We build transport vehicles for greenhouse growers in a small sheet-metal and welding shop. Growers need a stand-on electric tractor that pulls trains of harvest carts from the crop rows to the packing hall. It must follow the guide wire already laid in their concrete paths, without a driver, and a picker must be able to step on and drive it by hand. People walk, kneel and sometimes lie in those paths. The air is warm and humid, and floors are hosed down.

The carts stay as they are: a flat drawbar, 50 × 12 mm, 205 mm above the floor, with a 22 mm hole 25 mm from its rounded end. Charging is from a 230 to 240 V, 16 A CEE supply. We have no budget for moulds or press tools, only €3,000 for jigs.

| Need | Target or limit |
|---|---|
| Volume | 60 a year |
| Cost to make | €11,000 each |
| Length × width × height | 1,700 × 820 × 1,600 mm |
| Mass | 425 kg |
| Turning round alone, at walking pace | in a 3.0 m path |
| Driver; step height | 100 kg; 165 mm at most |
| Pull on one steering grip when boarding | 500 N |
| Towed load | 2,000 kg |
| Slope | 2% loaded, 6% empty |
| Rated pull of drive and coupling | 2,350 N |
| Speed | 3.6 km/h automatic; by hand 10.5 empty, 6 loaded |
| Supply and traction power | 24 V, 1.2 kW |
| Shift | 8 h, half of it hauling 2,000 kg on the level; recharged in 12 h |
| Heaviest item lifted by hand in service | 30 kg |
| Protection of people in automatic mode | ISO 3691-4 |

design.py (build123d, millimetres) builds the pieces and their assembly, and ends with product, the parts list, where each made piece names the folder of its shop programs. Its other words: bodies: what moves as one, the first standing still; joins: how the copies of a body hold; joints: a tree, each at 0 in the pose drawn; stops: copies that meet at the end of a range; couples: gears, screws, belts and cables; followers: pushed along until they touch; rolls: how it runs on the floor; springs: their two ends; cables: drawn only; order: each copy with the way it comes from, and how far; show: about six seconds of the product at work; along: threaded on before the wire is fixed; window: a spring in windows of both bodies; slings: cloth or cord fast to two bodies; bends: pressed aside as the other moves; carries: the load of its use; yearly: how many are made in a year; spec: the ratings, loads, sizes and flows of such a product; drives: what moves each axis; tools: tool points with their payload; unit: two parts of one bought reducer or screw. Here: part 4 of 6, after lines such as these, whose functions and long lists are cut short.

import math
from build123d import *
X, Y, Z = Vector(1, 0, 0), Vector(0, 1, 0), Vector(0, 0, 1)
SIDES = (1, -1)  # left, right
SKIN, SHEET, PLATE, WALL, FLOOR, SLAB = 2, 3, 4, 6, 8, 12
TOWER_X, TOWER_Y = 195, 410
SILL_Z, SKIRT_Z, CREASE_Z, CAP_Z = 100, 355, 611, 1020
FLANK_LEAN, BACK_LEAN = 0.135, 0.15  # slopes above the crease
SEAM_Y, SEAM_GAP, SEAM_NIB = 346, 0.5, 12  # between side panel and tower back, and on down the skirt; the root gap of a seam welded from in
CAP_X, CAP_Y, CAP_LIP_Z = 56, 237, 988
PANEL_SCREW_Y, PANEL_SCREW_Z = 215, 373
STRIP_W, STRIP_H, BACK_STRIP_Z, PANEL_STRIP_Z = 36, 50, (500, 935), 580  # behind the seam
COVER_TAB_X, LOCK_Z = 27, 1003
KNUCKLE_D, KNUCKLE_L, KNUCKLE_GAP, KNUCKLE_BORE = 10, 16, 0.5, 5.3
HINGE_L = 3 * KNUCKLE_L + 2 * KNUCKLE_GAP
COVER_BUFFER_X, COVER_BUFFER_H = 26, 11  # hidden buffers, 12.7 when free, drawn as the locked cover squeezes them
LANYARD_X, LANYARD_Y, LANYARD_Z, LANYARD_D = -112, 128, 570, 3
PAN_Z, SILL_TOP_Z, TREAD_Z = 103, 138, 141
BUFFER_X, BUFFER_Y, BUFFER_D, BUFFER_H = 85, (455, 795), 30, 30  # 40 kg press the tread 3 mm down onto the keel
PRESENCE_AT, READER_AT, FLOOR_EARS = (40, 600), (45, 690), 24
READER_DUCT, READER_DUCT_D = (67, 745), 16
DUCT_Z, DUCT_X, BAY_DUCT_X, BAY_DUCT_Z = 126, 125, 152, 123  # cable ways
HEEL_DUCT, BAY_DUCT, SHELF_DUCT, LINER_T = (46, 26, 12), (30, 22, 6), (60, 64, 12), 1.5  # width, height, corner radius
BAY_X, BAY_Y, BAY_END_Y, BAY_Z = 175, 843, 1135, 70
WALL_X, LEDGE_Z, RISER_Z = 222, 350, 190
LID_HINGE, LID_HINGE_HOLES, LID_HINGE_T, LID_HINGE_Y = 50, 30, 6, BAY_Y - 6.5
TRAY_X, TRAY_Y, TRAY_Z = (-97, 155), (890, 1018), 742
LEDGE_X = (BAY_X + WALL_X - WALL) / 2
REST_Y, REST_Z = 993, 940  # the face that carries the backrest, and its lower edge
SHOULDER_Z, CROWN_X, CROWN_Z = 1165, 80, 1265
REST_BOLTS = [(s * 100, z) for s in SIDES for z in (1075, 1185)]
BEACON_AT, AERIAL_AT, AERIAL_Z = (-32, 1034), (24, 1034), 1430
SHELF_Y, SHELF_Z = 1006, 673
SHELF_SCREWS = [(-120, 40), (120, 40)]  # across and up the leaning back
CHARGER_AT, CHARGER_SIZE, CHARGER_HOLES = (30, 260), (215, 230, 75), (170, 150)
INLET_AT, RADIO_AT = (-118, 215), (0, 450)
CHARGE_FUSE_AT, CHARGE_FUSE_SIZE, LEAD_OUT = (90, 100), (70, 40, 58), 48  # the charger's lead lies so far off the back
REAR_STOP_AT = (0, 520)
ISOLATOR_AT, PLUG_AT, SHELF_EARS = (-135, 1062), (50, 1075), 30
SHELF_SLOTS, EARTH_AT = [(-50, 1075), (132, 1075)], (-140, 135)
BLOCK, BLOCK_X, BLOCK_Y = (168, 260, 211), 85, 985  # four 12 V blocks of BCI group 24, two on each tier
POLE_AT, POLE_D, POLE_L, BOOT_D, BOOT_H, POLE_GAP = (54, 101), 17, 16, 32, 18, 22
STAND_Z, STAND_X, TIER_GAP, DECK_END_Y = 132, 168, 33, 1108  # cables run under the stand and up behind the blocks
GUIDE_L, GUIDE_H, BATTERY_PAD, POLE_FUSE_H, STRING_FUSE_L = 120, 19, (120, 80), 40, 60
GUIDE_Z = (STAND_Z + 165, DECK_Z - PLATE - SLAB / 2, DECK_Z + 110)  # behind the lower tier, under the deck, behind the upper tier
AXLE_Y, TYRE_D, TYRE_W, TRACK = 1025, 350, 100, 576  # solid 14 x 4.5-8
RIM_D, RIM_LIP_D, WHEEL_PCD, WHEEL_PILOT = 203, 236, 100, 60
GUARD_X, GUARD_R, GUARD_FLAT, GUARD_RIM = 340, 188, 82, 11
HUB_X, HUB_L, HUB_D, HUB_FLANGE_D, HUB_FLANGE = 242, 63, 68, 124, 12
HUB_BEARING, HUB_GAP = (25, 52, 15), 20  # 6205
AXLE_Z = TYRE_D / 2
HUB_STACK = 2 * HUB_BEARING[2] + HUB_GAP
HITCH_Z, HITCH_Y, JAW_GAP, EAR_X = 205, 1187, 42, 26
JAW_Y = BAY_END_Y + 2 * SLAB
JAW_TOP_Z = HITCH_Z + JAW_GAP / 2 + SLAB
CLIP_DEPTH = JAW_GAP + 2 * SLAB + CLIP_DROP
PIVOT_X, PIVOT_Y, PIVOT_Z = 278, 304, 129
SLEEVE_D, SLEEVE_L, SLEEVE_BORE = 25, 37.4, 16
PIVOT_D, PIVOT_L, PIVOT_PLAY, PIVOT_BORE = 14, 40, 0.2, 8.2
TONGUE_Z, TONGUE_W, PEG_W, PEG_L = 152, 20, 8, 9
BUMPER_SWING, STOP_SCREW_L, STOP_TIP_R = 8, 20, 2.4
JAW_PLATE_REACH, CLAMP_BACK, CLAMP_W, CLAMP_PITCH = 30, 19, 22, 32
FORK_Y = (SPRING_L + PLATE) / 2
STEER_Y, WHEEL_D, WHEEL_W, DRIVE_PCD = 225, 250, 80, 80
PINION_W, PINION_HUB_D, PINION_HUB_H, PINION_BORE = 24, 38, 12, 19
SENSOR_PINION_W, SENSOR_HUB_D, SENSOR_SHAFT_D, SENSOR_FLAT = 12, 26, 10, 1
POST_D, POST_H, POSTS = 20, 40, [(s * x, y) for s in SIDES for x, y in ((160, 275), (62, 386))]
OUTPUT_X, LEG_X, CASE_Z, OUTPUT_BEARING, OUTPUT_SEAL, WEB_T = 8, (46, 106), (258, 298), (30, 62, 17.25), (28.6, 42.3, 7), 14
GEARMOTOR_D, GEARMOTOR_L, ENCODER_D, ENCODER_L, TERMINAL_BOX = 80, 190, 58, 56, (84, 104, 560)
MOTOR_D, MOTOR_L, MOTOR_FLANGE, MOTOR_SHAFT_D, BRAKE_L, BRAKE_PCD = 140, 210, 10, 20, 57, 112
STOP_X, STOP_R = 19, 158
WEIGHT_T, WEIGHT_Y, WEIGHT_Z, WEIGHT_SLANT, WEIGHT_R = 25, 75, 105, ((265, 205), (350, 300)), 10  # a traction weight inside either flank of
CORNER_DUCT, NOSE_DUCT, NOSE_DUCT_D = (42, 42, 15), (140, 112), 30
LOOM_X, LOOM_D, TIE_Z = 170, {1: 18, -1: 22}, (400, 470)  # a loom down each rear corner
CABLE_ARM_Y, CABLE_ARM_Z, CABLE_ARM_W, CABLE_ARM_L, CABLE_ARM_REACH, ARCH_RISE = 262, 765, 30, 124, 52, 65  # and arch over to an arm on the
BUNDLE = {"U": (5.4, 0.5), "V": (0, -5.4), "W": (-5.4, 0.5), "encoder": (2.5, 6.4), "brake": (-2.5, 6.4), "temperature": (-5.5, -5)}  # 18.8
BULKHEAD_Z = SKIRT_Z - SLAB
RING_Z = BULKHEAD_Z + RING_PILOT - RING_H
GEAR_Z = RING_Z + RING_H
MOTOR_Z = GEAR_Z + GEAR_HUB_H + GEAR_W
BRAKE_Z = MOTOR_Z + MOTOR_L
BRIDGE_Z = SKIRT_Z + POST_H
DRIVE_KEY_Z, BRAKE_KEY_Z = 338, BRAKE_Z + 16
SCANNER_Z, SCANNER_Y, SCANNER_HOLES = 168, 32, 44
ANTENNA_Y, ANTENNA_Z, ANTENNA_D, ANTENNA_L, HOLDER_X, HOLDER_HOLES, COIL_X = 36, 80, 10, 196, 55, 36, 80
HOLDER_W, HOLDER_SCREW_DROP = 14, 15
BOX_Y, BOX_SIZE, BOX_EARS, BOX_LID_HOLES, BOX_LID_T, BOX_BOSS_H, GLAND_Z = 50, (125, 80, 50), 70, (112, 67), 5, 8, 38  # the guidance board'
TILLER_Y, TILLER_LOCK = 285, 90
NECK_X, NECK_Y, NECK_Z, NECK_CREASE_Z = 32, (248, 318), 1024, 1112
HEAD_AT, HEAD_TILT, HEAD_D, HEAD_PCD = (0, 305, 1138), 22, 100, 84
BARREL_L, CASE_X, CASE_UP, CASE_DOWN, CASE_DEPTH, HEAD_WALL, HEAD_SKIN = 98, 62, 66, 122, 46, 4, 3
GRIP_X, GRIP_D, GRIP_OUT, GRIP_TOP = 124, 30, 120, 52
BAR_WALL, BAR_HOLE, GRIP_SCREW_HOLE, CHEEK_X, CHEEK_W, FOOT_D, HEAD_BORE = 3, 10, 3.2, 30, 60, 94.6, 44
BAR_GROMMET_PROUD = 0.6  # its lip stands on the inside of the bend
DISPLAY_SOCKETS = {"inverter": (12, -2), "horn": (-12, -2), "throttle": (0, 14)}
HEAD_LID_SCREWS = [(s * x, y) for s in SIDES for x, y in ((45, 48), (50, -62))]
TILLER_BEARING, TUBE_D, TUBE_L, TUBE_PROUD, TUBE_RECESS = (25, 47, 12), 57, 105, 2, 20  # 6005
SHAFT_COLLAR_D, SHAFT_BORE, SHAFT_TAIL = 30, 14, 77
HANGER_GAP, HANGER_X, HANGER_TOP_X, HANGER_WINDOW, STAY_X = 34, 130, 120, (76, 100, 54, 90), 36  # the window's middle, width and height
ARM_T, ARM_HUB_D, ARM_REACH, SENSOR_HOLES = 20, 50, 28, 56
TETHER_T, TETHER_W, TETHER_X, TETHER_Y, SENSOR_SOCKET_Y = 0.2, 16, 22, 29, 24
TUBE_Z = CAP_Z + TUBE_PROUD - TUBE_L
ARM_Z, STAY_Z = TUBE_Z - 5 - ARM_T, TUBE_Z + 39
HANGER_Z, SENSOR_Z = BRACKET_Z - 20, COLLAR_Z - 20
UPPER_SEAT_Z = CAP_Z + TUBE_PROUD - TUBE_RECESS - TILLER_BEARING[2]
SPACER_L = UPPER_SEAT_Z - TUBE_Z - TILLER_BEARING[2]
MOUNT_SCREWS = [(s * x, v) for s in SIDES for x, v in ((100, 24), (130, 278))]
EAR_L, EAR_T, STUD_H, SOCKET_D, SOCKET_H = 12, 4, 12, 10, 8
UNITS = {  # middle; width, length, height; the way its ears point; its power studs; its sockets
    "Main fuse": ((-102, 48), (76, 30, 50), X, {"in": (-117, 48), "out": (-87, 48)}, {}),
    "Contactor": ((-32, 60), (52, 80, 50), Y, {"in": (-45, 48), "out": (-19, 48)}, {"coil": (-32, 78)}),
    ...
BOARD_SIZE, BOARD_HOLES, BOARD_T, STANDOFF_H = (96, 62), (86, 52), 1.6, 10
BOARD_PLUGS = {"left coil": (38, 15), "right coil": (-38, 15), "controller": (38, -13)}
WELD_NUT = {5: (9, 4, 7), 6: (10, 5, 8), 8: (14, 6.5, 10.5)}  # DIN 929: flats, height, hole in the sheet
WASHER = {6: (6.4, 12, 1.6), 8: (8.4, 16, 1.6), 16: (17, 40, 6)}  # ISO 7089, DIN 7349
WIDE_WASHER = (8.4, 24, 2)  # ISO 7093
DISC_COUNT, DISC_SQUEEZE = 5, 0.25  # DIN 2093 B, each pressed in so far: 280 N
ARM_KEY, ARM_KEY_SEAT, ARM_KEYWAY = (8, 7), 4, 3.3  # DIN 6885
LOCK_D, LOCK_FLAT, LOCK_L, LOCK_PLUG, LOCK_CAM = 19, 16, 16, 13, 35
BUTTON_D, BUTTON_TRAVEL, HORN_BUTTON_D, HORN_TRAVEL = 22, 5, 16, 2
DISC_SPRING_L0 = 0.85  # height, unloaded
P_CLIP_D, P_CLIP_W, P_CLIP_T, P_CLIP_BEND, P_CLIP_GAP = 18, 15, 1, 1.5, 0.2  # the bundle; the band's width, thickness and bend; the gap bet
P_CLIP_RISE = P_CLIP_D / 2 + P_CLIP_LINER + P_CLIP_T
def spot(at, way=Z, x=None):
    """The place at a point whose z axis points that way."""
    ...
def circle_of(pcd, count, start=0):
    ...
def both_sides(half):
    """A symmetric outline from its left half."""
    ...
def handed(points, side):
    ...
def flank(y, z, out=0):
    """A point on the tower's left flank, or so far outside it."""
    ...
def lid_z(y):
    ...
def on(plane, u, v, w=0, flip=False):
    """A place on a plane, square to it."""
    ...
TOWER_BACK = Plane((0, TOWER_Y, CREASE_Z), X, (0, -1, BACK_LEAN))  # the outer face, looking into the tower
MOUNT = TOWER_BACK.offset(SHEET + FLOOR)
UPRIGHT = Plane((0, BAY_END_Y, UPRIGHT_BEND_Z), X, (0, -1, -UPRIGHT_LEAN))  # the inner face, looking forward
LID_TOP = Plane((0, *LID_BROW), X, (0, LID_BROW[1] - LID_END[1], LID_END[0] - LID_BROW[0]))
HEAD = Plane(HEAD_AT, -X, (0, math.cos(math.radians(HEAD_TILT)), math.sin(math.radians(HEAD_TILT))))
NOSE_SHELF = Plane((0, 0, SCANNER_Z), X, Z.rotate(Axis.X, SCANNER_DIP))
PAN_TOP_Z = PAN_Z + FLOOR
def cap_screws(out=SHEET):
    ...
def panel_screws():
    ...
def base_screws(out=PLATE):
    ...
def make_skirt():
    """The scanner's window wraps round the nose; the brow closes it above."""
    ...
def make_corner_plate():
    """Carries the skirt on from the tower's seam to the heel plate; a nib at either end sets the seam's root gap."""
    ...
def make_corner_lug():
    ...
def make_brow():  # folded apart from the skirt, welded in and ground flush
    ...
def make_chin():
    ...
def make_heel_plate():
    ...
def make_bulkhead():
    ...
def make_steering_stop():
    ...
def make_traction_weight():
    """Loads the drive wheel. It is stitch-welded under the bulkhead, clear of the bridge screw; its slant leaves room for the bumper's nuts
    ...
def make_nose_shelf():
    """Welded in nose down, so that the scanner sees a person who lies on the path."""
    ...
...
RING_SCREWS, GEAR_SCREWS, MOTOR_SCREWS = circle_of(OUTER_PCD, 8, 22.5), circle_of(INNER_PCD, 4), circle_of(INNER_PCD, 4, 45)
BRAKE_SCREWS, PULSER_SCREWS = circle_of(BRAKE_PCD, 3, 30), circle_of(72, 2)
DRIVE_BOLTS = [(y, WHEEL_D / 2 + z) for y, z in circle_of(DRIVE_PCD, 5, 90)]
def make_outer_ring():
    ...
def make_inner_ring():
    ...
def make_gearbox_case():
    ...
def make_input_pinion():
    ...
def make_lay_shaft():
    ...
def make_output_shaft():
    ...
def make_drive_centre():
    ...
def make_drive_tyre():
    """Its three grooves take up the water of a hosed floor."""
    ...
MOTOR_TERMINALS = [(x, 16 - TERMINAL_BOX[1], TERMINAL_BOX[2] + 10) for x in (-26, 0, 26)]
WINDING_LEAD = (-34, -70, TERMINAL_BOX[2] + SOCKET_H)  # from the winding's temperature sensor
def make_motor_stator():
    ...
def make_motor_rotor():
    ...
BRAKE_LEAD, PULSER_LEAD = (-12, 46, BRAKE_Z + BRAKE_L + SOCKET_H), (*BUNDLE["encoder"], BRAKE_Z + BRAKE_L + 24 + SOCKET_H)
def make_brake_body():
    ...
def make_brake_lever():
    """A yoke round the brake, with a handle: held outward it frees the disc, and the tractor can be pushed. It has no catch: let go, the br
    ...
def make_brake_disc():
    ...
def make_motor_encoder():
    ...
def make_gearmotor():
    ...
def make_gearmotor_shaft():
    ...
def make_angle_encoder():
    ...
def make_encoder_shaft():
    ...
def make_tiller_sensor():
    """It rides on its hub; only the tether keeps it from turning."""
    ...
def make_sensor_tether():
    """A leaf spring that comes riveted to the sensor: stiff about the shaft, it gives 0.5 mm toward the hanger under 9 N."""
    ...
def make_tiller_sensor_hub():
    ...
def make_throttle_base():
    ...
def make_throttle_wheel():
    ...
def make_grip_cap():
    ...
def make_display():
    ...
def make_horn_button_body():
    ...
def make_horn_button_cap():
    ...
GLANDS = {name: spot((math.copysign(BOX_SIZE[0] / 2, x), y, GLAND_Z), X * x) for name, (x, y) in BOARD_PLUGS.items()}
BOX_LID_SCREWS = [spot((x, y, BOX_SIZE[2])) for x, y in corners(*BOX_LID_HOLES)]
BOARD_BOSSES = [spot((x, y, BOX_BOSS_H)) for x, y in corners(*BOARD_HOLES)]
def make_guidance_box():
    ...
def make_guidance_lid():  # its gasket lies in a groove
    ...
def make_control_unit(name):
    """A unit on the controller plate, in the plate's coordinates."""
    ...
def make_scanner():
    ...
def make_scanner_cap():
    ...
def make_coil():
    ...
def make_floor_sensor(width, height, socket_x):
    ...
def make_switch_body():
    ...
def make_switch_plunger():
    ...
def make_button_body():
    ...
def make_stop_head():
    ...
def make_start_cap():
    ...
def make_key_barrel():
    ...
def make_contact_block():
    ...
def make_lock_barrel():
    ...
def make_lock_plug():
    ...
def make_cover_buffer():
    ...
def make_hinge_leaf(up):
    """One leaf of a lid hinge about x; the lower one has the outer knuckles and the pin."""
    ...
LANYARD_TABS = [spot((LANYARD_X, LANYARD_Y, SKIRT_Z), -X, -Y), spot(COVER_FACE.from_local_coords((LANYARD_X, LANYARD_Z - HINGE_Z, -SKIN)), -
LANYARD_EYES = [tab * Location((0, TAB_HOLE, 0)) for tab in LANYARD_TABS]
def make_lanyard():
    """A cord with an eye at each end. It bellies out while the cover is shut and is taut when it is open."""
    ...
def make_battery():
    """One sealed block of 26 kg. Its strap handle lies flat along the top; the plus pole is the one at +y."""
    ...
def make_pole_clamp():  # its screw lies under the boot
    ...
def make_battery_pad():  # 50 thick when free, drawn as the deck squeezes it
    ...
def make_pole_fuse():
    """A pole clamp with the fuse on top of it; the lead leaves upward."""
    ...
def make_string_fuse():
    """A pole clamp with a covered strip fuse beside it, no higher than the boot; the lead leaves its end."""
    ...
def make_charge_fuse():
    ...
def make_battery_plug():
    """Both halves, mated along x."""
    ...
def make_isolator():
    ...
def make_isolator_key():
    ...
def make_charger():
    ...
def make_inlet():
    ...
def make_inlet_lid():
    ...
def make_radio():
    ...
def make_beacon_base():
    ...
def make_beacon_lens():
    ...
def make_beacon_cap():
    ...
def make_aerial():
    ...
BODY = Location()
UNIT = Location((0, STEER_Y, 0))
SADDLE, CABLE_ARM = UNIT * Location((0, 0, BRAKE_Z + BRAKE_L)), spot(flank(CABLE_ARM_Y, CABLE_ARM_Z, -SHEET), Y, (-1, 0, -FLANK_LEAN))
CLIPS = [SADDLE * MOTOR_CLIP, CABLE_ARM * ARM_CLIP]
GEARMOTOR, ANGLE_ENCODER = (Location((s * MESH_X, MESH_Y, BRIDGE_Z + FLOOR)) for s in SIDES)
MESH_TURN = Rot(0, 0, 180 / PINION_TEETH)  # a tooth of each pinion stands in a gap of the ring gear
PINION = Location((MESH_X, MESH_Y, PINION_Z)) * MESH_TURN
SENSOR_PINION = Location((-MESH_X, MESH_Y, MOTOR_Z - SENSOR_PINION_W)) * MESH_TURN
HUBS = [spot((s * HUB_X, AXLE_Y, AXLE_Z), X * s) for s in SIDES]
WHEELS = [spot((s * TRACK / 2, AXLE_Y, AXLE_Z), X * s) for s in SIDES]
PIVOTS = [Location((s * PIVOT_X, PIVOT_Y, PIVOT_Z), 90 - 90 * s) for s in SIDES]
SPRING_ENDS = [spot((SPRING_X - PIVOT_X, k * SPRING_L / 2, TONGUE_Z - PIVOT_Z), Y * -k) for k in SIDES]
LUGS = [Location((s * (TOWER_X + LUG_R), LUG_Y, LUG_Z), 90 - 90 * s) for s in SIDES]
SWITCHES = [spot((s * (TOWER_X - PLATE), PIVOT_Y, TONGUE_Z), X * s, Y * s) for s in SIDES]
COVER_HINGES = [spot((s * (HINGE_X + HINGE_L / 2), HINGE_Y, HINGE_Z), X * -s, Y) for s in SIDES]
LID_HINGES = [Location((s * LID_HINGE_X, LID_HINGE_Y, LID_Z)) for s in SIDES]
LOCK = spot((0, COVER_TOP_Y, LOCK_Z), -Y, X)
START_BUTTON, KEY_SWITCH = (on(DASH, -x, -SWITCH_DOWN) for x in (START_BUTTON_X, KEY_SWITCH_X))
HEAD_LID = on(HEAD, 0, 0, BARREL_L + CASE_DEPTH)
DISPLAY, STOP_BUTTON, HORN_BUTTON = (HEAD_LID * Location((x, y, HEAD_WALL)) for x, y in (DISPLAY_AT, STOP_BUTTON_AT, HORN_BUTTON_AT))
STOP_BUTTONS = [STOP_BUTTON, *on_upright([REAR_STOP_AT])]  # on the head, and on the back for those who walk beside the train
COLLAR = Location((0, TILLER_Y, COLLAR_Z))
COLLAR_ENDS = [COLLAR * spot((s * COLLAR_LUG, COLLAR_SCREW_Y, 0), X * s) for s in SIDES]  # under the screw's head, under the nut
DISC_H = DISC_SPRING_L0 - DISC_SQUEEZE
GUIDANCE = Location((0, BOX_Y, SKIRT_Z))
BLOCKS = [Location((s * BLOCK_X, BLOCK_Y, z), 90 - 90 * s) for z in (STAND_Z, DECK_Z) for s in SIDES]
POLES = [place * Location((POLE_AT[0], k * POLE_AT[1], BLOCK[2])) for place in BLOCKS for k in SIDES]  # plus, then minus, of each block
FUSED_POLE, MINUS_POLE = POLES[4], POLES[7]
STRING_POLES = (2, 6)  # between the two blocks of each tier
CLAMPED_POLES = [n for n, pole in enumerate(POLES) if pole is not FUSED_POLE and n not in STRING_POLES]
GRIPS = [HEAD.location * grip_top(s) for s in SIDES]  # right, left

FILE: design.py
HITCH = Location((0, HITCH_Y, JAW_TOP_Z))
ISOLATOR, PLUG = Location((*ISOLATOR_AT, SHELF_Z)), Location((*PLUG_AT, SHELF_Z))
PRESENCE, READER = Location((*PRESENCE_AT, PAN_TOP_Z)), spot((*READER_AT, PAN_Z), -Z, -X)
SCANNER, ANTENNA = on(NOSE_SHELF, 0, SCANNER_Y), on(NOSE_SHELF, 0, ANTENNA_Y, ANTENNA_Z - SCANNER_Z)
COILS = [ANTENNA * spot((s * COIL_X, 0, 0), X, Y) for s in SIDES]
HOLDERS = [ANTENNA * Location((s * HOLDER_X, 0, 0)) for s in SIDES]
BEACON, AERIAL = Location((*BEACON_AT, CROWN_Z)), Location((*AERIAL_AT, CROWN_Z))
EARTH = on(UPRIGHT, *EARTH_AT)
LOOM_Y = {s: TOWER_Y - SHEET - 5 - LOOM_D[s] / 2 for s in SIDES}
TRAY_MIDDLE = LID_TOP.to_local_coords(Vector(sum(TRAY_X) / 2, sum(TRAY_Y) / 2, lid_z(sum(TRAY_Y) / 2)))


def up(place, z, flip=False):
    """So far along a place's z axis."""
    return place * Location((0, 0, z), (180 * flip, 0, 0))


def behind(places, depth):
    """On the far face of a wall, looking away from it."""
    return [up(place, -depth, True) for place in places]


def seam(side, z):
    return spot(handed([flank(SEAM_Y, z)], side)[0], (side, 0, FLANK_LEAN * (z > CREASE_Z)), Y) * Location((0, 0, -SHEET))


def column(z):
    return Location((0, TILLER_Y, z))


if __name__ == "__main__":
    sill, tab, knuckle, steering_stop = make_sill(), make_tab(), make_hinge_knuckle(), make_steering_stop()
    box_side, wheel_wall, guard, ledge = make_box_side(), make_wheel_wall(), make_wheel_guard(), make_ledge()
    hub_inner, hub_outer = make_bearing(*HUB_BEARING)
    tiller_inner, tiller_outer = make_bearing(*TILLER_BEARING)
    key, bush, buffer_plate, buffer_rubber, standoff = make_key(), make_flanged_bush(), make_buffer_plate(), make_buffer_rubber(), make_standoff()
    m5x10, m5x12, m6x10, m6x12, m4x10 = make_button_screw(5, 10), make_button_screw(5, 12), make_button_screw(6, 10), make_button_screw(6, 12), make_cap_screw(4, 10)
    weld_m5, weld_m6, weld_m8 = (make_weld_nut(d) for d in WELD_NUT)
    shelf_ears = [place * Location((0, k * SHELF_EARS, 0)) for place in (PLUG, ISOLATOR) for k in SIDES]
    assembly = Compound(children=[
        BODY * make_floor_pan(),  # Floor pan-1
        BODY * make_keel(),  # Keel-1
        *[Location((0, 0, (SILL_Z + SILL_TOP_Z) / 2), (0, 90 - 90 * s, 0)) * sill for s in SIDES],  # Sill
        BODY * make_heel_plate(),  # Heel plate-1
        BODY * make_riser(),  # Riser-1
        BODY * make_bulkhead(),  # Bulkhead-1
        *[spot((STOP_X, STEER_Y + s * STOP_R, BULKHEAD_Z), Y, -X) * steering_stop for s in SIDES],  # Steering stop
        BODY * make_skirt(),  # Skirt-1
        *[Location((s * (TOWER_X - PLATE / 2), 0, 0)) * make_corner_plate() for s in SIDES],  # Corner plate
        *[place * make_corner_lug() for place in LUGS],  # Corner lug
        *[Location((s * (TOWER_X - PLATE - WEIGHT_T / 2), 0, 0)) * make_traction_weight() for s in SIDES],  # Traction weight
        BODY * make_brow(),  # Brow-1
        NOSE_SHELF.location * make_nose_shelf(),  # Nose shelf-1
        BODY * make_chin(),  # Chin-1
        BODY * make_tower_back(),  # Tower back-1
        *[place * make_hanger_bracket() for place in BRACKETS],  # Hanger bracket
        *[place * weld_m8 for place in behind(BRACKET_BOLTS, WALL)],  # Bracket nut
        CABLE_ARM * make_cable_arm(),  # Cable arm-1
        *[place * tab for place in [spot((s * (TOWER_X - SHEET), PANEL_SCREW_Y, SKIRT_Z), X * s, Y * s) for s in SIDES] + LANYARD_TABS],  # Tab
        *[up(hinge, k * (KNUCKLE_L + KNUCKLE_GAP)) * knuckle for hinge in COVER_HINGES for k in range(3)],  # Hinge knuckle
        Location((0, BAY_END_Y, BAY_Z)) * make_bay_floor(),  # Bay floor-1
        *[Location((s * (BAY_X - PLATE / 2), 0, 0)) * box_side for s in SIDES],  # Box side
        *[Location((s * (BAY_X - PLATE / 2), 0, 0)) * make_upright_side() for s in SIDES],  # Upright side
        BODY * make_hitch_plate(),  # Hitch plate-1
        *[Location((s * LEDGE_X, 0, 0)) * ledge for s in SIDES],  # Ledge
        *[Location((s * (WALL_X - WALL / 2), 0, 0)) * wheel_wall for s in SIDES],  # Wheel wall
        *[spot((s * BAY_X, AXLE_Y, AXLE_Z), X * s) * make_stub_axle() for s in SIDES],  # Stub axle
        *[Location((s * (WALL_X + GUARD_X - SHEET) / 2, 0, 0)) * guard for s in SIDES],  # Wheel guard
        *[Location((s * (GUARD_X - SHEET / 2), 0, 0)) * make_guard_rim() for s in SIDES],  # Guard rim
        BODY * make_upright_back(),  # Upright back-1
        BODY * make_upright_cap(),  # Upright cap-1
        BODY * make_backrest_plate(),  # Backrest plate-1
        *[Location((0, BAY_END_Y, z), 180) * make_battery_guide() for z in GUIDE_Z],  # Battery guide
        *[seam(s, z) * make_seam_strip() for z in (*BACK_STRIP_Z, PANEL_STRIP_Z) for s in SIDES],  # Seam strip
        *[place * weld_m8 for place in behind(base_screws(0), PLATE)],  # Base nut
        *[place * weld_m6 for place in behind(cap_screws(0), SHEET)],  # Cap nut
        *[place * weld_m8 for place in behind(kick_screws(BAY_Y + FLOOR)[:2], PLATE)],  # Ledge nut
        EARTH * make_earth_stud(),  # Earth stud-1
        EARTH * make_earth_lug(),  # Earth lug-1
        up(EARTH, 2) * make_lock_nut(6),  # Earth nut-1

        *[spot((s * DUCT_X, TOWER_Y - FLOOR, DUCT_Z), -Y, X) * make_liner(*HEEL_DUCT, FLOOR) for s in SIDES],  # Heel liner
        *[spot((s * BAY_DUCT_X, BAY_Y, BAY_DUCT_Z), -Y, X) * make_liner(*BAY_DUCT, FLOOR) for s in SIDES],  # Bay liner
        *[Location((s * (TOWER_X - PLATE - CORNER_DUCT[0] / 2), TOWER_Y - FLOOR - CORNER_DUCT[1] / 2, SKIRT_Z)) * make_liner(*CORNER_DUCT, SLAB) for s in SIDES],  # Corner liner
        *[Location((x, y, SHELF_Z)) * make_liner(*SHELF_DUCT, SHEET) for x, y in SHELF_SLOTS],  # Shelf liner
        *[Location((x, y, SKIRT_Z)) * make_grommet(NOSE_DUCT_D, SLAB) for x, y in both_sides([NOSE_DUCT])],  # Nose grommet
        Location((*READER_DUCT, PAN_TOP_Z)) * make_grommet(READER_DUCT_D, FLOOR),  # Floor grommet-1
        *[place * make_grommet(SHAFT_BORE, FLOOR) for place in (column(NECK_Z + WALL + 3), up(column(TUBE_Z), -SHAFT_TAIL, True))],  # Shaft grommet
        *[Location((LOOM_X, LOOM_Y[1], z)) * make_cable_tie(LOOM_D[1]) for z in TIE_Z],  # Signal tie
        *[Location((-LOOM_X, LOOM_Y[-1], z)) * make_cable_tie(LOOM_D[-1]) for z in TIE_Z],  # Power tie

        *[place * make_hub() for place in HUBS],  # Hub
        *[up(place, z) * hub_inner for place in HUBS for z in (0, HUB_BEARING[2] + HUB_GAP)],  # Hub bearing inner
        *[up(place, z) * hub_outer for place in HUBS for z in (0, HUB_BEARING[2] + HUB_GAP)],  # Hub bearing outer
        *[up(place, HUB_BEARING[2]) * make_hub_spacer() for place in HUBS],  # Hub spacer
        *[up(place, HUB_STACK) * make_ring(*WASHER[16]) for place in HUBS],  # Axle washer
        *[up(place, HUB_STACK + WASHER[16][2]) * make_lock_nut(16) for place in HUBS],  # Axle nut
        *[up(place, HUB_L) * make_dust_cap() for place in HUBS],  # Dust cap
        *[place * make_rear_rim() for place in WHEELS],  # Rear rim
        *[place * make_rear_tyre() for place in WHEELS],  # Rear tyre
        *[place * Location((x, y, PLATE)) * make_hex_bolt(10, 16) for place in WHEELS for x, y in circle_of(WHEEL_PCD, 4, 45)],  # Wheel bolt
        spot((0, JAW_Y - SLAB, HITCH_Z), Y, X) * make_jaw_back(),  # Jaw back-1
        *[Location((0, HITCH_Y, z)) * make_jaw_ear() for z in (JAW_TOP_Z - SLAB, JAW_TOP_Z - JAW_GAP - 2 * SLAB)],  # Jaw ear
        *[place * make_hex_bolt(12, 25) for place in hitch_bolts(JAW_Y)],  # Hitch bolt
        HITCH * make_hitch_pin(),  # Hitch pin-1
        up(HITCH, -CLIP_DEPTH) * make_r_clip(),  # R-clip-1

        UNIT * make_outer_ring(),  # Slewing outer ring-1
        UNIT * make_inner_ring(),  # Slewing inner ring-1
        *[UNIT * spot((x, y, RING_Z + 9), -Z) * make_cap_screw(8, 30) for x, y in RING_SCREWS],  # Ring screw
        UNIT * make_gearbox_case(),  # Gearbox case-1
        UNIT * make_input_pinion(),  # Input pinion-1
        UNIT * make_lay_shaft(),  # Lay shaft-1
        UNIT * make_output_shaft(),  # Output shaft-1
        *[UNIT * spot((x, 0, WHEEL_D / 2), X) * make_ring(*OUTPUT_BEARING) for x in OUTPUT_SEATS],  # Output bearing
        UNIT * spot((OUTPUT_SEATS[0] - 8, 0, WHEEL_D / 2), X) * make_ring(*OUTPUT_SEAL),  # Output seal-1
        UNIT * make_drive_centre(),  # Drive wheel centre-1
        UNIT * make_drive_tyre(),  # Drive tyre-1
        *[UNIT * spot((OUTPUT_X - WEB_T, y, z), -X) * make_hex_bolt(10, 25) for y, z in DRIVE_BOLTS],  # Drive wheel bolt
        up(UNIT, GEAR_Z) * make_ring_gear(),  # Ring gear-1
        *[UNIT * spot((x, y, MOTOR_Z)) * make_cap_screw(8, 80) for x, y in GEAR_SCREWS],  # Gear screw
        UNIT * make_motor_stator(),  # Motor stator-1
        UNIT * make_motor_rotor(),  # Motor rotor-1
        *[UNIT * spot((x, y, MOTOR_Z + MOTOR_FLANGE)) * make_cap_screw(8, 90) for x, y in MOTOR_SCREWS],  # Motor screw
        *[place * key for place in [UNIT * key_place(MOTOR_SHAFT_D, z) for z in (DRIVE_KEY_Z, BRAKE_KEY_Z)] + [PINION * key_place(PINION_BORE, PINION_W / 2 + 2)]],  # Key
        UNIT * make_brake_body(),  # Brake body-1
        UNIT * make_brake_disc(),  # Brake disc-1
        UNIT * make_brake_lever(),  # Brake lever-1
        *[SADDLE * Location((x, y, SHEET * (y > 0))) * make_cap_screw(6, 70) for x, y in BRAKE_SCREWS],  # Brake screw
        UNIT * make_motor_encoder(),  # Motor encoder-1
        up(UNIT, BRAKE_Z + BRAKE_L + 2) * make_ring(12.05, 30, 12),  # Encoder magnet-1
        *[UNIT * spot((x, y, BRAKE_Z + BRAKE_L + EAR_T)) * m4x10 for x, y in PULSER_SCREWS],  # Motor encoder screw
        SADDLE * make_motor_saddle(),  # Motor saddle-1
        *[place * make_p_clip_band() for place in CLIPS],  # Cable clip
        *[place * make_p_clip_liner() for place in CLIPS],  # Clip liner
        *[up(place * CLIP_SCREW, -wall, True) * weld_m6 for place, wall in zip(CLIPS, (SHEET, PLATE))],  # Clip nut
        *[up(place * CLIP_SCREW, 2 * P_CLIP_T + P_CLIP_GAP) * m6x12 for place in CLIPS],  # Clip screw

        *[Location((x, y, SKIRT_Z)) * make_bridge_post() for x, y in POSTS],  # Bridge post
        up(BODY, BRIDGE_Z) * make_steering_bridge(),  # Steering bridge-1
        *[Location((x, y, BRIDGE_Z + FLOOR)) * make_cap_screw(8, 60) for x, y in POSTS],  # Bridge screw
        GEARMOTOR * make_gearmotor(),  # Steering motor-1
        GEARMOTOR * MESH_TURN * make_gearmotor_shaft(),  # Steering motor shaft-1
        *[spot((x, y, BRIDGE_Z), -Z) * make_cap_screw(6, 20) for x, y in GEARMOTOR_SCREWS],  # Steering motor screw
        PINION * make_steering_pinion(),  # Steering pinion-1
        PINION * spot((0, PINION_BORE / 2 + 9.99, PINION_W + PINION_HUB_H / 2), Y) * make_set_screw(5, 10),  # Pinion set screw-1
        ANGLE_ENCODER * make_angle_encoder(),  # Angle encoder-1
        ANGLE_ENCODER * MESH_TURN * make_encoder_shaft(),  # Angle encoder shaft-1
        *[spot((x, y, BRIDGE_Z), -Z) * make_cap_screw(4, 16) for x, y in ENCODER_SCREWS],  # Angle encoder screw
        SENSOR_PINION * make_sensor_pinion(),  # Sensor pinion-1
        SENSOR_PINION * spot((0, SENSOR_SHAFT_D / 2 - SENSOR_FLAT + 8, SENSOR_PINION_W + PINION_HUB_H / 2), Y) * make_set_screw(4, 8),  # Sensor set screw-1

        MOUNT.location * make_controller_plate(),  # Controller plate-1
        *[on(TOWER_BACK, u, v, flip=True) * m6x10 for u, v in MOUNT_SCREWS],  # Plate screw
        MOUNT.location * make_control_unit("Main fuse"),  # Main fuse-1
        MOUNT.location * make_control_unit("Contactor"),  # Contactor-1
        MOUNT.location * make_control_unit("Inverter"),  # Inverter-1
        MOUNT.location * make_control_unit("Control fuse"),  # Control fuse-1
        MOUNT.location * make_control_unit("Steering fuse"),  # Steering fuse-1
        MOUNT.location * make_control_unit("Steering controller"),  # Steering controller-1
        MOUNT.location * make_control_unit("Safety relay"),  # Safety relay-1
        MOUNT.location * make_control_unit("Horn"),  # Horn-1
        MOUNT.location * make_control_unit("Converter"),  # Converter-1
        *[on(MOUNT, u, v, EAR_T) * m5x10 for u, v in UNIT_SCREWS],  # Unit screw
        GUIDANCE * make_guidance_box(),  # Guidance box-1
        *[GUIDANCE * place * make_gland() for place in GLANDS.values()],  # Gland
        *[GUIDANCE * place * standoff for place in BOARD_BOSSES],  # Standoff
        up(GUIDANCE, BOX_BOSS_H + STANDOFF_H) * make_guidance_board(),  # Guidance board-1
        *[up(GUIDANCE * place, STANDOFF_H + BOARD_T) * make_button_screw(3, 6) for place in BOARD_BOSSES],  # Board screw
        up(GUIDANCE, BOX_SIZE[2]) * make_guidance_lid(),  # Guidance lid-1
        *[up(GUIDANCE * place, BOX_LID_T) * make_cap_screw(4, 12) for place in BOX_LID_SCREWS],  # Box lid screw
        *[GUIDANCE * Location((s * BOX_EARS, 0, EAR_T)) * m5x12 for s in SIDES],  # Box screw
        SCANNER * make_scanner(),  # Scanner-1
        SCANNER * make_scanner_cap(),  # Scanner cap-1

        *[SCANNER * spot((s * SCANNER_HOLES / 2, 0, -WALL), -Z) * make_cap_screw(4, 12) for s in SIDES],  # Scanner screw
        ANTENNA * spot((0, 0, 0), X) * make_antenna_bar(),  # Antenna bar-1
        *[place * make_antenna_holder() for place in HOLDERS],  # Antenna holder
        *[place * spot((0, -HOLDER_W / 2, -HOLDER_SCREW_DROP), -Y) * make_cap_screw(4, 20) for place in HOLDERS],  # Holder clamp screw
        *[place * spot((0, HOLDER_W / 2, -HOLDER_SCREW_DROP), Y) * make_lock_nut(4) for place in HOLDERS],  # Holder nut
        *[on(NOSE_SHELF, s * HOLDER_X, ANTENNA_Y + k * HOLDER_HOLES / 2, -2 * WALL, True) * m5x12 for s in SIDES for k in SIDES],  # Holder screw
        *[place * make_coil() for place in COILS],  # Coil
        PRESENCE * make_floor_sensor(40, 26, 13),  # Presence sensor-1
        READER * make_floor_sensor(70, 30, READER_AT[0] - READER_DUCT[0]),  # Marker reader-1
        *[place * Location((0, k * FLOOR_EARS, EAR_T)) * m5x10 for place in (PRESENCE, READER) for k in SIDES],  # Floor sensor screw

        BODY * make_left_panel(),  # Left panel-1
        BODY * make_right_panel(),  # Right panel-1
        *[place * m6x10 for place in panel_screws()],  # Panel screw
        BODY * make_front_cover(),  # Front cover-1
        *[place * make_hinge_pin() for place in COVER_HINGES],  # Hinge pin
        *[up(place, HINGE_L + 0.325) * Rot(0, 0, 90) * make_e_clip() for place in COVER_HINGES],  # E-clip
        LOCK * make_lock_barrel(),  # Lock barrel-1
        LOCK * make_lock_plug(),  # Lock plug-1
        up(LOCK, -SKIN, True) * make_panel_nut(LOCK_D, 22, 3),  # Lock nut-1
        BODY * make_lanyard(),  # Lanyard-1
        *[up(place, LANYARD_D) * m6x10 for place in LANYARD_EYES],  # Lanyard screw
        BODY * make_tower_cap(),  # Tower cap-1
        *[place * m6x12 for place in cap_screws()],  # Cap screw
        *[spot((s * COVER_BUFFER_X, CAP_Y, LOCK_Z), -Y) * make_cover_buffer() for s in SIDES],  # Cover buffer
        START_BUTTON * make_button_body(),  # Start button body-1
        START_BUTTON * make_start_cap(),  # Start button cap-1
        up(START_BUTTON, -SHEET, True) * make_ring(BUTTON_D, 29, 6),  # Start button nut-1
        START_BUTTON * make_contact_block(),  # Start button contacts-1
        *[place * make_button_body() for place in STOP_BUTTONS],  # Stop button body
        *[place * make_stop_head() for place in STOP_BUTTONS],  # Stop button head
        *[up(place, -wall, True) * make_ring(BUTTON_D, 29, 6) for place, wall in zip(STOP_BUTTONS, (HEAD_WALL, SHEET))],  # Stop button nut
        *[place * make_contact_block() for place in STOP_BUTTONS],  # Stop button contacts
        KEY_SWITCH * make_button_body(),  # Key switch body-1
        KEY_SWITCH * make_key_barrel(),  # Key switch barrel-1
        up(KEY_SWITCH, -SHEET, True) * make_ring(BUTTON_D, 29, 6),  # Key switch nut-1
        KEY_SWITCH * make_contact_block(),  # Key switch contacts-1

        column(TUBE_Z) * make_tiller_tube(),  # Tiller tube-1
        spot((0, TILLER_Y + HANGER_GAP, HANGER_Z), -Y, X) * make_hanger(),  # Hanger-1
        *[up(place, FLOOR) * make_ring(*WASHER[8]) for place in BRACKET_BOLTS],  # Hanger washer
        *[up(place, FLOOR + WASHER[8][2]) * make_hex_bolt(8, 25) for place in BRACKET_BOLTS],  # Hanger bolt
        column(STAY_Z) * make_tube_stay(),  # Tube stay-1
        spot((0, TILLER_Y, CAP_Z + TUBE_PROUD - 1), -Z) * make_shaft_seal_seal(),  # Tiller seal-1
        *[column(z) * tiller_inner for z in (UPPER_SEAT_Z, TUBE_Z)],  # Tiller bearing inner
        *[column(z) * tiller_outer for z in (UPPER_SEAT_Z, TUBE_Z)],  # Tiller bearing outer
        column(TUBE_Z) * make_tiller_shaft(),  # Tiller shaft-1
        column(UPPER_SEAT_Z - SPACER_L) * make_tiller_spacer(),  # Tiller spacer-1
        column(TUBE_Z - 1.25) * make_circlip(),  # Circlip-1
        column(ARM_Z) * make_stop_arm(),  # Stop arm-1
        column(0) * arm_key_place(ARM_Z) * make_key(*ARM_KEY),  # Arm key-1
        up(column(0) * arm_key_place(ARM_Z), ARM_KEY[1] + 10) * make_set_screw(5, 10),  # Arm screw-1
        COLLAR * make_friction_collar(),  # Friction collar-1
        *[COLLAR * spot((s * SENSOR_HOLES / 2, HANGER_GAP - FLOOR, 0), -Y) * make_cap_screw(4, 16) for s in SIDES],  # Collar screw
        *[place * make_ring(*WASHER[6]) for place in COLLAR_ENDS],  # Collar washer
        *[up(up(COLLAR_ENDS[0], WASHER[6][2] + (k + 0.5) * DISC_H, k % 2), -DISC_SPRING_L0 / 2) * make_disc_spring_disc() for k in range(DISC_COUNT)],  # Disc spring
        up(COLLAR_ENDS[0], WASHER[6][2] + DISC_COUNT * DISC_H) * make_cap_screw(6, 40),  # Friction screw-1
        up(COLLAR_ENDS[1], WASHER[6][2]) * make_lock_nut(6),  # Friction nut-1
        column(SENSOR_Z) * make_tiller_sensor(),  # Tiller sensor-1
        column(SENSOR_Z) * make_sensor_tether(),  # Sensor tether-1
        column(SENSOR_Z) * make_tiller_sensor_hub(),  # Tiller sensor hub-1
        column(SENSOR_Z) * spot((0, 0.025 - TILLER_BEARING[0] / 2 - 6, -15), -Y) * make_set_screw(4, 6),  # Hub set screw-1
        *[column(SENSOR_Z) * spot((s * SENSOR_HOLES / 2, HANGER_GAP - TETHER_T, 0), -Y) * make_cap_screw(4, 8) for s in SIDES],  # Tiller sensor screw
        BODY * make_neck_foot(),  # Neck foot-1
        BODY * make_neck_back(),  # Neck back-1
        BODY * make_neck(),  # Neck-1
        HEAD.location * make_head_flange(),  # Head flange-1
        HEAD.location * make_head_foot(),  # Head foot-1
        *[on(HEAD, s * CHEEK_X, 0) * make_head_cheek() for s in SIDES],  # Head cheek
        HEAD.location * make_handlebar(),  # Handlebar-1
        up(HEAD.location * BAR_MOUTH, BAR_GROMMET_PROUD) * make_grommet(BAR_HOLE + 0.05, PLATE),  # Bar grommet-1
        HEAD.location * make_control_head(),  # Control head-1
        *[on(HEAD, x, y, -PLATE, True) * m5x12 for x, y in HEAD_SCREWS],  # Head screw
        HEAD_LID * make_head_lid(),  # Head lid-1
        *[HEAD_LID * Location((x, y, 0)) * make_ring(4, 5, 6, -6) for x, y in HEAD_LID_SCREWS],  # Lid insert
        *[HEAD_LID * Location((x, y, HEAD_WALL)) * make_button_screw(4, 10) for x, y in HEAD_LID_SCREWS],  # Head lid screw
        DISPLAY * make_display(),  # Display-1
        up(DISPLAY, -HEAD_WALL, True) * make_ring(52, 62, 8),  # Display nut-1
        HORN_BUTTON * make_horn_button_body(),  # Horn button body-1
        HORN_BUTTON * make_horn_button_cap(),  # Horn button cap-1
        up(HORN_BUTTON, -HEAD_WALL, True) * make_panel_nut(HORN_BUTTON_D, 19, 3),  # Horn button nut-1
        GRIPS[0] * make_throttle_base(),  # Throttle base-1
        GRIPS[0] * make_throttle_wheel(),  # Throttle wheel-1
        GRIPS[1] * make_grip_cap(),  # Grip cap-1
        *[HEAD.location * place * make_tapping_screw() for place in grip_screws()],  # Grip screw

        *[place * make_bumper_base() for place in PIVOTS],  # Bumper base
        *[place * Location((0, k * FORK_Y, 0)) * make_spring_fork() for place in PIVOTS for k in SIDES],  # Spring fork
        *[place * nut * weld_m6 for place in PIVOTS for nut in behind(housing_screws(SKIN) + stop_screws(), PLATE)],  # Cheek nut
        *[place * make_cap_screw(8, 16) for place in base_screws()],  # Base screw
        *[place * make_switch_body() for place in SWITCHES],  # Bumper switch
        *[place * make_switch_plunger() for place in SWITCHES],  # Switch plunger
        *[up(place, z, z == 0) * make_panel_nut(12, 15, 2.5) for z in (2 * PLATE, 0) for place in SWITCHES],  # Switch nut
        *[up(place, (PIVOT_L - SLEEVE_L) / 2) * make_bumper_sleeve() for place in PIVOTS],  # Bumper sleeve
        *[up(place, TONGUE_Z - PIVOT_Z) * make_bumper_tongue() for place in PIVOTS],  # Bumper tongue
        *[band_place(s, SLEEVE_D / 2) * make_band_plate() for s in SIDES],  # Band plate
        *[up(place, (PIVOT_L + k * SLEEVE_L) / 2, k < 0) * bush for place in PIVOTS for k in SIDES],  # Pivot bush
        *[place * SPRING_ENDS[0] * make_bumper_spring() for place in PIVOTS],  # Bumper spring
        *[place * make_pivot_tube() for place in PIVOTS],  # Pivot tube
        *[up(place, PIVOT_L) * make_ring(*WIDE_WASHER) for place in PIVOTS],  # Pivot washer
        *[up(place, PIVOT_L + WIDE_WASHER[2]) * make_cap_screw(8, 60) for place in PIVOTS],  # Pivot screw
        *[up(place, -PLATE, True) * make_lock_nut(8) for place in PIVOTS],  # Pivot nut
        *[place * screw * make_set_screw(6, STOP_SCREW_L) for place in PIVOTS for screw in stop_screws()],  # Bumper stop screw
        BODY * make_bumper_band(),  # Bumper band-1
        *[band_place(s, BAND_OUTSIDE, CLAMP_BACK) * make_band_clamp() for s in SIDES],  # Band clamp
        *[place * m6x10 for place in band_screws(BAND_OUTSIDE + SHEET)],  # Band screw
        *[place * make_bumper_housing() for place in PIVOTS],  # Bumper housing
        *[place * screw * m6x12 for place in PIVOTS for screw in housing_screws()],  # Housing screw
        *[place * make_hex_bolt(8, 20) for place in LUGS],  # Lug bolt
        *[place * make_lock_nut(8) for place in behind(LUGS, WALL)],  # Lug nut

        *[Location((x, y, PAN_TOP_Z)) * buffer_rubber for x, y in BUFFERS],  # Buffer rubber
        *[up(Location((x, y, PAN_TOP_Z)), z, z > 0) * buffer_plate for x, y in BUFFERS for z in (0, BUFFER_H)],  # Buffer plate
        *[spot((x, y, PAN_Z), -Z) * make_ring(*WASHER[8]) for x, y in BUFFERS],  # Buffer washer
        *[spot((x, y, PAN_Z - WASHER[8][2]), -Z) * make_hex_bolt(8, 16) for x, y in BUFFERS],  # Buffer bolt
        BODY * make_tread_plate(),  # Tread plate-1
        *[spot((x, y, TREAD_Z + PLATE)) * make_button_screw(8, 10) for x, y in BUFFERS],  # Tread screw
        BODY * make_battery_stand(),  # Battery stand-1
        BODY * make_battery_deck(),  # Battery deck-1
        BODY * make_pole_shield(),  # Pole shield-1
        Location((0, BLOCK_Y, STAND_Z + BLOCK[2])) * make_battery_pad(),  # Battery pad-1
        *[place * make_battery() for place in BLOCKS],  # Battery
        *[POLES[n] * make_pole_clamp() for n in CLAMPED_POLES],  # Pole clamp
        *[POLES[n] * make_string_fuse() for n in STRING_POLES],  # String fuse
        FUSED_POLE * make_pole_fuse(),  # Pole fuse-1
        BODY * make_battery_clamp(),  # Battery clamp-1
        *[place * weld_m8 for place in behind(clamp_screws(BAY_END_Y), PLATE)],  # Clamp nut
        *[place * make_button_screw(8, 16) for place in clamp_screws()],  # Clamp screw
        BODY * make_shelf(),  # Shelf-1
        *[place * weld_m6 for place in behind(on_upright(SHELF_SCREWS), 2 * SHEET)],  # Shelf nut
        *[place * weld_m5 for place in behind(shelf_ears, SHEET)],  # Plug nut
        *[place * m6x12 for place in on_upright(SHELF_SCREWS)],  # Shelf screw
        PLUG * make_battery_plug(),  # Battery plug-1
        ISOLATOR * make_isolator(),  # Isolator-1
        ISOLATOR * make_isolator_key(),  # Isolator key-1
        *[up(place, EAR_T) * m5x12 for place in shelf_ears],  # Plug screw
        on(UPRIGHT, *CHARGER_AT) * make_charger(),  # Charger-1
        *[place * m6x12 for place in on_upright(CHARGER_SCREWS)],  # Charger screw
        on(UPRIGHT, *INLET_AT) * make_inlet(),  # Mains inlet-1
        on(UPRIGHT, *INLET_AT) * make_inlet_lid(),  # Inlet lid-1
        on(UPRIGHT, *RADIO_AT) * make_radio(),  # Radio-1
        on(UPRIGHT, *CHARGE_FUSE_AT) * make_charge_fuse(),  # Charge fuse-1
        *[place * m5x10 for place in on_upright(INLET_SCREWS + RADIO_SCREWS + CHARGE_FUSE_SCREWS)],  # Upright screw
        BEACON * make_beacon_base(),  # Beacon base-1
        BEACON * make_beacon_lens(),  # Beacon lens-1
        BEACON * make_beacon_cap(),  # Beacon cap-1
        up(BEACON, -SHEET, True) * make_ring(BUTTON_D, 29, 6),  # Beacon nut-1
        AERIAL * make_aerial(),  # Aerial-1
        up(AERIAL, -SHEET, True) * make_panel_nut(12, 15, 2.5),  # Aerial nut-1
        Location((0, REST_Y, 0)) * make_backrest(),  # Backrest-1
        *[spot((x, REST_Y + SHEET, z), Y) * make_cap_screw(8, 16) for x, z in REST_BOLTS],  # Backrest screw
        BODY * make_hinge_rail(),  # Hinge rail-1
        BODY * make_kick_plate(),  # Kick plate-1
        *[place * make_button_screw(8, 25) for place in kick_screws()[:2]],  # Ledge screw
        *[place * make_button_screw(8, 12) for place in kick_screws()[2:]],  # Kick screw
        BODY * make_battery_lid(),  # Battery lid-1
        BODY * make_tray(),  # Tray-1
        on(LID_TOP, TRAY_MIDDLE.X, TRAY_MIDDLE.Y, SKIN) * make_tray_mat(),  # Tray mat-1
        *[place * make_hinge_leaf(-1) for place in LID_HINGES],  # Lower leaf
        *[place * make_hinge_leaf(1) for place in LID_HINGES],  # Upper leaf
        *[place * make_countersunk_screw(5, 12) for place in lid_hinge_screws(-1, BAY_Y - LID_HINGE_T)],  # Lower leaf screw
        *[place * make_countersunk_screw(5, 16) for place in lid_hinge_screws(1, BAY_Y - LID_HINGE_T)],  # Upper leaf screw
        *[up(place, -SKIN, True) * make_lock_nut(5) for place in lid_hinge_screws(1)],  # Leaf nut
    ])


# ---------------------------------------------------------------- harness

def listed(vector):
    return [round(c, 3) for c in Vector(vector)]


def at(place, *point):
    return (place * Location(point)).position


def run(body, d, *way):
    """A cable's points on one body: a way of straights whose corners are rounded to a little over three diameters."""
    way = [Vector(p) for p in way]
    heads = [(b - a).normalized() for a, b in zip(way, way[1:])]
    points = [(way[0], heads[0])]
    for corner, before, after in zip(way[1:], heads, heads[1:]):
        setback = 3.15 * d * math.tan(math.radians(before.get_angle(after)) / 2)
        points += [(corner - before * setback, before), (corner + after * setback, after)]
    return [[body, listed(p), listed(head)] for p, head in points + [(way[-1], heads[-1])]]


def cable(d, colour, *way, then=None):
    """then: the body that the cable loops over to, and its way there."""
    return {"d": d, "finish": colour + " rubber", "through": run("frame", d, *way) + (run(then[0], d, *then[1:]) if then else [])}


def over(u, v, w):
    return MOUNT.from_local_coords((u, v, w))


def port(unit, name, level):
    """From a stud or socket on the controller plate straight up to a level."""
    _, size, _, studs, sockets = UNITS[unit]
    (u, v), top = {**studs, **sockets}[name], size[2] + (STUD_H if name in studs else SOCKET_H)
    return [over(u, v, top), over(u, v, level)]


def jumper(colour, level, one, other, d=4):
    return cable(d, colour, *port(*one, level), *port(*other, level)[::-1])


def lug(unit, name, du, dv):
    """Beside a power stud, where a cable's lug lies."""
    u, v = UNITS[unit][3][name]
    return over(u + du, v + dv, UNITS[unit][1][2] + 8.5)


def down_the_side(unit, name, level, u, drop=12):
    """From a socket across to the tower's side, and down it."""
    return port(unit, name, level) + [over(u, UNITS[unit][4][name][1] - drop, level), over(u, 20, level)]


def loom(side, across, back):
    """A cable's place in the tied loom, from the top down."""
    return [(side * (LOOM_X + across), LOOM_Y[side] + back, z) for z in (TIE_Z[1] + 30, BULKHEAD_Z - 30)]


def arched(d, colour, name, dip, *way):
    """A torsion-rated lead from the inverter to so far under the arm's clip, up through it, and in a free arch of 320 mm down through the saddle's clip to its way on the drive unit.
    Steering only twists the arch: nothing moves between either clip and the terminals."""
    across, back = BUNDLE[name]
    under, rise = (at(CLIPS[1], -across, z, P_CLIP_RISE - back) for z in (-dip, ARCH_RISE))
    fall = at(UNIT, across, back, rise.Z)
    crown = ["frame", listed((rise + fall) / 2 + Z * (rise - fall).length / 2), listed((fall - rise).normalized())]
    return {"d": d, "finish": colour + " rubber", "through": run("frame", d, *port("Inverter", name, 78), under, rise) + [crown] + run("drive unit", d, fall, *(at(UNIT, *p) for p in way))}


def behind_dash(place, y):
    return [at(place, 5, y, -68), at(place, 5, y, -46)]


def into_box(name):
    """Through a gland and down to its plug on the guidance board."""
    x, y = BOARD_PLUGS[name]
    return [at(GUIDANCE * GLANDS[name], 0, 0, 60), at(GUIDANCE, x, y, GLAND_Z), at(GUIDANCE, x, y, BOX_BOSS_H + STANDOFF_H + BOARD_T)]


def off_pole(pole, way, reach=0):
    """Where a lead leaves a pole's boot, or so far beyond."""
    return at(pole, 0, 0, BOOT_H - 6) + way * (BOOT_D / 2 + reach)


def to_display(name, low):
    x, y = DISPLAY_SOCKETS[name]
    return [at(DISPLAY, x, y, low), at(DISPLAY, x, y, -30 - SOCKET_H)]


def up_the_shaft(x):
    """Through the tiller's shaft and the head's foot, so far off the middle."""
    return [(-x, TILLER_Y, TUBE_Z - SHAFT_TAIL - 14), in_head(x, 0, (TILLER_Y - HEAD_AT[1]) / HEAD.z_dir.Y), in_head(x, 0, 24)]


def on_tiller(d, *way):
    return {"d": d, "finish": "grey rubber", "through": run("tiller", d, *way)}


GAP_Y, BAY_RUN_Z, FLOOR_RUN_Z, PLUG_Z = BAY_END_Y - 7.5, BAY_Z + FLOOR + 9, PAN_TOP_Z + 9, SHELF_Z + 13  # behind the blocks; under the stand; under the tread, 13 clear of it when trodden
INNER_X, OUTER_X, LINK_REACH = BAY_DUCT_X - 5.5, BAY_DUCT_X + 5.5, GAP_Y - BLOCK_Y - POLE_AT[1] - BOOT_D / 2
PLUS_Y, MINUS_Y, OUT_Y = PLUG_AT[1] + POLE_GAP / 2, PLUG_AT[1] - POLE_GAP / 2, ISOLATOR_AT[1] - 11
on_back = lambda u, v, w: UPRIGHT.from_local_coords((u, v, w))
in_head = lambda *point: HEAD.from_local_coords(point)
CHARGER_FOOT, CROSS_Z = CHARGER_AT[1] - CHARGER_SIZE[1] / 2, off_pole(MINUS_POLE, X).Z

POWER = [
    *[cable(8, "black", off_pole(POLES[n - 1], -X), off_pole(POLES[n], X, STRING_FUSE_L - BOOT_D / 2)) for n in STRING_POLES],  # each tier's two blocks in series, through its fuse
    *[cable(8, colour, off_pole(POLES[n], Y), off_pole(POLES[n], Y, LINK_REACH), off_pole(POLES[n + 4], Y, LINK_REACH), off_pole(POLES[n + 4], Y)) for n, colour in ((0, "red"), (3, "black"))],  # the tiers in parallel
    cable(10, "red", at(FUSED_POLE, 0, 0, POLE_FUSE_H), (FUSED_POLE.position.X, PLUS_Y, PLUG_Z), at(PLUG, 48, POLE_GAP / 2, 13)),
    cable(10, "black", off_pole(MINUS_POLE, X), off_pole(MINUS_POLE, X, 15), (-70, MINUS_Y, CROSS_Z), (142, MINUS_Y, CROSS_Z), (142, MINUS_Y, PLUG_Z), at(PLUG, 48, -POLE_GAP / 2, 13)),
    cable(10, "red", at(PLUG, -48, POLE_GAP / 2, 13), (-25, PLUS_Y, PLUG_Z), at(ISOLATOR, 60, 13, 13), at(ISOLATOR, 24 + STUD_H, 13, 13)),
    cable(10, "red", at(ISOLATOR, 24 + STUD_H, -11, 34), at(ISOLATOR, 75, -11, 34), (-60, OUT_Y, 634), (-105, GAP_Y, 634), (-105, GAP_Y, BAY_RUN_Z), (-OUTER_X, 900, FLOOR_RUN_Z), (-OUTER_X, 820, FLOOR_RUN_Z),
          (-136, 580, DUCT_Z), (-136, 366, DUCT_Z), *loom(-1, 5.3, 1)[::-1], (-LOOM_X - 5, LOOM_Y[-1], 545), lug("Main fuse", "in", 0, -60), lug("Main fuse", "in", 0, -4)),
    cable(10, "black", at(PLUG, -48, -POLE_GAP / 2, 13), (-37, MINUS_Y, PLUG_Z), (-37, MINUS_Y, 619), (-88, GAP_Y, 619), (-88, GAP_Y, BAY_RUN_Z), (-INNER_X, 890, FLOOR_RUN_Z), (-INNER_X, 820, FLOOR_RUN_Z),
          (-118, 660, FLOOR_RUN_Z), (-118, 520, DUCT_Z), (-118, 366, DUCT_Z), *loom(-1, -5.3, 1)[::-1], lug("Inverter", "B-", 0, -50), lug("Inverter", "B-", 0, -4)),
    cable(10, "red", lug("Main fuse", "out", 4, 0), lug("Contactor", "in", -4, 0)),
    cable(10, "red", lug("Contactor", "out", 4, 0), lug("Inverter", "B+", -4, 0)),
    *[arched(8, "orange", phase, dip, (*BUNDLE[phase], knee), (x, y, z + 80), (x, y, z)) for phase, dip, knee, (x, y, z) in zip("WVU", (39, 46, 35), (692, 700, 692), MOTOR_TERMINALS)],
    cable(8, "black", on_back(INLET_AT[0], INLET_AT[1] - 41, 14), on_back(INLET_AT[0], 105, 14), on_back(-50, 105, 24), on_back(-50, CHARGER_FOOT, 24)),
    cable(4, "green", on_back(EARTH_AT[0], INLET_AT[1] - 33, 3.5), at(EARTH, 0, 18, 3.5)),
    cable(8, "black", on_back(CHARGE_FUSE_AT[0], CHARGER_FOOT, LEAD_OUT), at(on(UPRIGHT, *CHARGE_FUSE_AT), 0, CHARGE_FUSE_SIZE[1] / 2 + SOCKET_H, LEAD_OUT)),
    cable(8, "black", at(on(UPRIGHT, *CHARGE_FUSE_AT), -CHARGE_FUSE_SIZE[0] / 2 - SOCKET_H, 0, LEAD_OUT), on_back(PLUG_AT[0] - 30, CHARGE_FUSE_AT[1], LEAD_OUT), at(PLUG, -30, 0, 26 + SOCKET_H)),
    jumper("red", 82, ("Main fuse", "in"), ("Steering fuse", "in"), 6),
    jumper("red", 66, ("Steering fuse", "out"), ("Steering controller", "supply"), 6),
    jumper("black", 92, ("Inverter", "B-"), ("Steering controller", "return"), 6)]

CONTROL = [
    jumper("red", 80, ("Main fuse", "in"), ("Control fuse", "in")),
    cable(4, "red", *port("Control fuse", "out", 80), over(-132, 150, 80), over(-124, 262, 80), *behind_dash(KEY_SWITCH, 14)),
    cable(4, "red", *port("Safety relay", "key", 68), *behind_dash(KEY_SWITCH, -14)),
    cable(5, "grey", *port("Safety relay", "start", 74), over(60, 272, 74), *behind_dash(START_BUTTON, 14)),
    cable(4, "yellow", *port("Safety relay", "stop", 100), over(-20, 156, 104), over(-14, 156, 128), then=("tiller", *up_the_shaft(3.2), *behind_dash(STOP_BUTTON, 14))),
    cable(4, "yellow", *down_the_side("Safety relay", "rear stop", 99, 145, 36), (160, 396, 560), *loom(1, 0, 5), (131, 382, FLOOR_RUN_Z), (131, 580, FLOOR_RUN_Z), (INNER_X, 820, FLOOR_RUN_Z), (INNER_X + 3, GAP_Y, BAY_RUN_Z),
          (INNER_X + 3, GAP_Y, 615), (147, 1100, 655), (147, 1100, 760), on_back(147, REAR_STOP_AT[1] - 14, 65), *behind_dash(STOP_BUTTONS[1], 14)),
    jumper("grey", 76, ("Inverter", "horn"), ("Horn", "in")),
    jumper("grey", 80, ("Safety relay", "coil"), ("Contactor", "coil")),
    jumper("grey", 68, ("Safety relay", "converter"), ("Converter", "in")),
    jumper("grey", 80, ("Safety relay", "inverter"), ("Inverter", "enable")),
    jumper("red", 72, ("Safety relay", "brake"), ("Inverter", "brake feed")),
    jumper("grey", 68, ("Safety relay", "steering"), ("Steering controller", "enable")),
    jumper("black", 75, ("Converter", "0 V"), ("Inverter", "B-")),
    jumper("grey", 58, ("Converter", "out"), ("Steering controller", "12 V")),
    cable(5, "grey", *down_the_side("Steering controller", "guidance", 64, 131), (156, 290, 560), (156, 200, 500), (156, 90, 440), *into_box("controller")),
    jumper("grey", 74, ("Steering controller", "CAN"), ("Inverter", "CAN")),
    cable(6, "black", *port("Steering controller", "motor", 104), at(GEARMOTOR, 0, -20, GEARMOTOR_L + 70), at(GEARMOTOR, 0, -20, GEARMOTOR_L + SOCKET_H)),
    cable(4, "grey", *port("Steering controller", "motor encoder", 104), over(-74, 128, 104), at(GEARMOTOR, -18, -26, GEARMOTOR_L + 66), at(GEARMOTOR, -18, -26, GEARMOTOR_L + SOCKET_H)),
    cable(5, "grey", *port("Steering controller", "angle", 98), at(ANGLE_ENCODER, 0, -24, 170), at(ANGLE_ENCODER, 0, 0, ENCODER_L + 40), at(ANGLE_ENCODER, 0, 0, ENCODER_L + SOCKET_H)),
    cable(5, "grey", *port("Steering controller", "tiller", 80), at(column(SENSOR_Z), 0, SENSOR_SOCKET_Y, -44), at(column(SENSOR_Z), 0, SENSOR_SOCKET_Y, -10 - SOCKET_H)),
    arched(5, "black", "brake", 25, (*BUNDLE["brake"], 686), (*BRAKE_LEAD[:2], 686), BRAKE_LEAD),
    arched(5, "grey", "encoder", 25, PULSER_LEAD),
    arched(3, "grey", "temperature", 50, (*BUNDLE["temperature"], 700), (*WINDING_LEAD[:2], 680), WINDING_LEAD),
    cable(6, "grey", *port("Inverter", "head", 80), then=("tiller", *up_the_shaft(-2.2), *to_display("inverter", -72))),
    on_tiller(4, *[in_head(*p) for p in (BAR_PATH[0] - Y * 20, BAR_PATH[1] + Y * 20, BAR_PATH[1] - Vector(20, 20 * BAR_SLOPE), BAR_PATH[2], (0, -80, GRIP_OUT), (0, -66, 108), (0, -46, 108), (0, -46, 80))],
              *to_display("throttle", -68)),
